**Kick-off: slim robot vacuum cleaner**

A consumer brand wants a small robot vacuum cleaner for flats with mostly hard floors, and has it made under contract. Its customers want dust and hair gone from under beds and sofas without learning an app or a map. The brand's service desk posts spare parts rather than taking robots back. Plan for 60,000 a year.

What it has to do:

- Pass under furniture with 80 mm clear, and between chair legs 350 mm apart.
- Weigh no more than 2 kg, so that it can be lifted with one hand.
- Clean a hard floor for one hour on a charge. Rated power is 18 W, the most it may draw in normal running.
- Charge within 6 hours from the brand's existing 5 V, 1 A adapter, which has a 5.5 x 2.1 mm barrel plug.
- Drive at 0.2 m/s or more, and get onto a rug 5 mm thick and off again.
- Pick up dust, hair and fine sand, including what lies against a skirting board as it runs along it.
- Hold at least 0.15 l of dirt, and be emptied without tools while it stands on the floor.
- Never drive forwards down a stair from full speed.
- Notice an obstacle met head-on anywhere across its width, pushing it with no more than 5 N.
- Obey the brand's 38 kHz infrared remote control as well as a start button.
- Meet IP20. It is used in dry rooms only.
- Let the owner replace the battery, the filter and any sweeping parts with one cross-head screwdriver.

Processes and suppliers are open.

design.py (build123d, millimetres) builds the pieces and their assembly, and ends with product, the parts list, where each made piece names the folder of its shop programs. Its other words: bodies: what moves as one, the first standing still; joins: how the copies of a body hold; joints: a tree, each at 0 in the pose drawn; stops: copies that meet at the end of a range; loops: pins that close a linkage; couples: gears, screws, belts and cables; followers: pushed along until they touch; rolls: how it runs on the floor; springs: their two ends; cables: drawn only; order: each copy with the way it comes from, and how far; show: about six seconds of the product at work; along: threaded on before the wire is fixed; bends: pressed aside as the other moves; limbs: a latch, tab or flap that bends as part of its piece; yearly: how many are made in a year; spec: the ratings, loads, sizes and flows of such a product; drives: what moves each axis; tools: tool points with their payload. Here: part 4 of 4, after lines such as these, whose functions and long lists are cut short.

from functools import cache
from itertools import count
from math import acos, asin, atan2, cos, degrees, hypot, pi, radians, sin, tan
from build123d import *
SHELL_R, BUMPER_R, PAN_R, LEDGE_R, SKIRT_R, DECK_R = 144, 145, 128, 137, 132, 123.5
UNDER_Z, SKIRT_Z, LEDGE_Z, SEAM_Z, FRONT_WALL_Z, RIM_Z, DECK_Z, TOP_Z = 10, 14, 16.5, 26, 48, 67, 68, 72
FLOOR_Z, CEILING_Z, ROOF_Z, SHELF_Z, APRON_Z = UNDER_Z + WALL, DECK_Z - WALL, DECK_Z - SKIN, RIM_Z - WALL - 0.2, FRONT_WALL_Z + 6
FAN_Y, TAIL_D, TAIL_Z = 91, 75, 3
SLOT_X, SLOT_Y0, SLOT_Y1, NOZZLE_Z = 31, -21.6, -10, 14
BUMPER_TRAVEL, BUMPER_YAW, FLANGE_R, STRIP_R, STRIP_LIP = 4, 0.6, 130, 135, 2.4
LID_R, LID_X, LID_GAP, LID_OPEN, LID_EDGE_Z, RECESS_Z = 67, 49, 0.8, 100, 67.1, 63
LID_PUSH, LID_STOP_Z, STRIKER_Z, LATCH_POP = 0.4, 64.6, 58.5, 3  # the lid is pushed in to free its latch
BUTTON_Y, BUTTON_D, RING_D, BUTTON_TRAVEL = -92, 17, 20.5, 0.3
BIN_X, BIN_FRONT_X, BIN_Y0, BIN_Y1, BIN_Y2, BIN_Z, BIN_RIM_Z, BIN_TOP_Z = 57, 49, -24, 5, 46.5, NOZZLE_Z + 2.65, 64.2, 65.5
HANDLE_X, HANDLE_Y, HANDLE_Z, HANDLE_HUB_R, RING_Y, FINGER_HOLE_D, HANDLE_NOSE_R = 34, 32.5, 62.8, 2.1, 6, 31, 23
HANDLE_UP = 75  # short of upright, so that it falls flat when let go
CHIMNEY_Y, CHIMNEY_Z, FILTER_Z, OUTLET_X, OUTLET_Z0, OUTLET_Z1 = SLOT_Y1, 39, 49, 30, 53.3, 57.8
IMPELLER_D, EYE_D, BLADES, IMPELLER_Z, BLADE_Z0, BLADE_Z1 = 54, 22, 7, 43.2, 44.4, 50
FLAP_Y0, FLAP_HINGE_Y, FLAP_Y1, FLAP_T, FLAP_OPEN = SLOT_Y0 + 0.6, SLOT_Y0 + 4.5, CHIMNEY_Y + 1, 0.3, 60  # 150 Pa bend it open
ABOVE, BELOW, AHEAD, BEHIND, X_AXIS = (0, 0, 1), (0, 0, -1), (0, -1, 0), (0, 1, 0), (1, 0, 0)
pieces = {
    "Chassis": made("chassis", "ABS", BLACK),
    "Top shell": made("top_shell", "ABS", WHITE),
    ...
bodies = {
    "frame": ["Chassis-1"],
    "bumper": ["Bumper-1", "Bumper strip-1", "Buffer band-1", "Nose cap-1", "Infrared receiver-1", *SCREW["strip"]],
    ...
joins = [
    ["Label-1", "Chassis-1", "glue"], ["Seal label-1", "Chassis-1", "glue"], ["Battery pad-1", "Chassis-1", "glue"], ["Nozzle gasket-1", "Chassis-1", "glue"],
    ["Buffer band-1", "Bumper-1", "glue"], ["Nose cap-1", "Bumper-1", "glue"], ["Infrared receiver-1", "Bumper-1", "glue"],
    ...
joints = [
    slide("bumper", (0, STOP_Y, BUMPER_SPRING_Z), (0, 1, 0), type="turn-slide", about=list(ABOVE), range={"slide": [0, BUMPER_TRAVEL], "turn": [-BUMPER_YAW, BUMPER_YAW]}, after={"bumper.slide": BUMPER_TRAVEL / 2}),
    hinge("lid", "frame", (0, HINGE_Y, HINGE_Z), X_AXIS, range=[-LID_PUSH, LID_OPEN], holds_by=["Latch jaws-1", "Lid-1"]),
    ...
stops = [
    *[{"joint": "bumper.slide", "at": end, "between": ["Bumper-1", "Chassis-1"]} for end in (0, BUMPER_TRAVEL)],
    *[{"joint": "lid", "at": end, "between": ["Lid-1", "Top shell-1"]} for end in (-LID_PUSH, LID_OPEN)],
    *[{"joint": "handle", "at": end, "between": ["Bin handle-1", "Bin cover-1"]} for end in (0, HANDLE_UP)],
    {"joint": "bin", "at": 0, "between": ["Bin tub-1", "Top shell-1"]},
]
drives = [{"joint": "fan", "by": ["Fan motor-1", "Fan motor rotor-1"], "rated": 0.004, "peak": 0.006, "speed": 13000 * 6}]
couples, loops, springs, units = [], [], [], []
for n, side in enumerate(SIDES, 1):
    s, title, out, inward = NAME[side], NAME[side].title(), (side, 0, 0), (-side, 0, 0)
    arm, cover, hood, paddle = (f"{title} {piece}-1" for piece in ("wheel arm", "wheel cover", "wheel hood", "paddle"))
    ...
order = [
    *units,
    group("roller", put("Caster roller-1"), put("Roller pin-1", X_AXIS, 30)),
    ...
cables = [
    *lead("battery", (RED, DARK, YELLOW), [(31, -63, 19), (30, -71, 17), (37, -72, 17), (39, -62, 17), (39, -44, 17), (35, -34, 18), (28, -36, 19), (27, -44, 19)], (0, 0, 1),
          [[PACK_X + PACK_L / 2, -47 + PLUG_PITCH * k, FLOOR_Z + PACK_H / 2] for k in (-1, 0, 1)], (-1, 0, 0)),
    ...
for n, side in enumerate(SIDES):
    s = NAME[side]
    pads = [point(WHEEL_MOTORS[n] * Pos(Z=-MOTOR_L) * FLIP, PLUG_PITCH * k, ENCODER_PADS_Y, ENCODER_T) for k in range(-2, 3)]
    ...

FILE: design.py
product = {
    "name": "Robot vacuum cleaner",
    "yearly": 60000,
    "pieces": pieces,
    "bodies": bodies,
    "joins": joins,
    "joints": joints,
    "stops": stops,
    "loops": loops,
    "couples": couples,
    "springs": springs,
    "followers": [{"joint": "latch", "between": ["Latch jaws-1", "Lid-1"], "toward": 1}],
    "bends": [["Latch jaws-1", "Lid-1"]],
    "limbs": [{"name": "flap", "of": "Inlet flap-1", "box": [[-SLOT_X - 2, FLAP_HINGE_Y, -1], [SLOT_X + 2, FLAP_Y1 + 1, 2]], "at": [0, FLAP_HINGE_Y, CHIMNEY_Z + FLAP_T], "axis": list(X_AXIS), "range": [0, FLAP_OPEN]}],
    "drives": drives,
    "tools": [{"on": "Bin tub-1", "at": [0, RING_Y, BIN_Z], "payload_kg": 0.1}],
    "rolls": {"along": list(AHEAD), "wheels": [["left wheel", "Tyre-1"], ["right wheel", "Tyre-2"], ["roller", "Caster roller-1"]]},
    "cables": cables,
    "order": order,
    "show": [
        {"move": {"button": BUTTON_TRAVEL}, "seconds": 0.3},
        {"move": {"button": 0, "roll": 300, "left brush": 1080, "right brush": 1080, "fan": 7200, "flap": FLAP_OPEN}, "seconds": 2, "steady": True},
        {"move": {"bumper.slide": BUMPER_TRAVEL, "roll": 304}, "seconds": 0.3},
        {"move": {"bumper.slide": 0, "roll": 220, "caster": 180, "left brush": 1440, "right brush": 1440, "fan": 10800}, "seconds": 1, "steady": True},
        {"move": {"flap": 0, "lid": -LID_PUSH}, "seconds": 0.2},
        {"move": {"lid": LID_OPEN}, "seconds": 0.8},
        {"move": {"handle": HANDLE_UP}, "seconds": 0.5},
        {"move": {"bin": 55}, "seconds": 1},
    ],
    "spec": {"size": [None, 2 * BUMPER_R, TOP_Z], "grams": 1500, "volts": 11.1, "watts": 18, "run_hours": 1, "ip": 20,
             "flows": [{"of": "air", "in": [0, (SLOT_Y0 + SLOT_Y1) / 2, FLOOR_Z], "out": [IMPELLER_D / 2, FAN_Y + 38, BLADE_Z0], "open": {"flap": FLAP_OPEN}, "shut": {"flap": 0}}]},
}
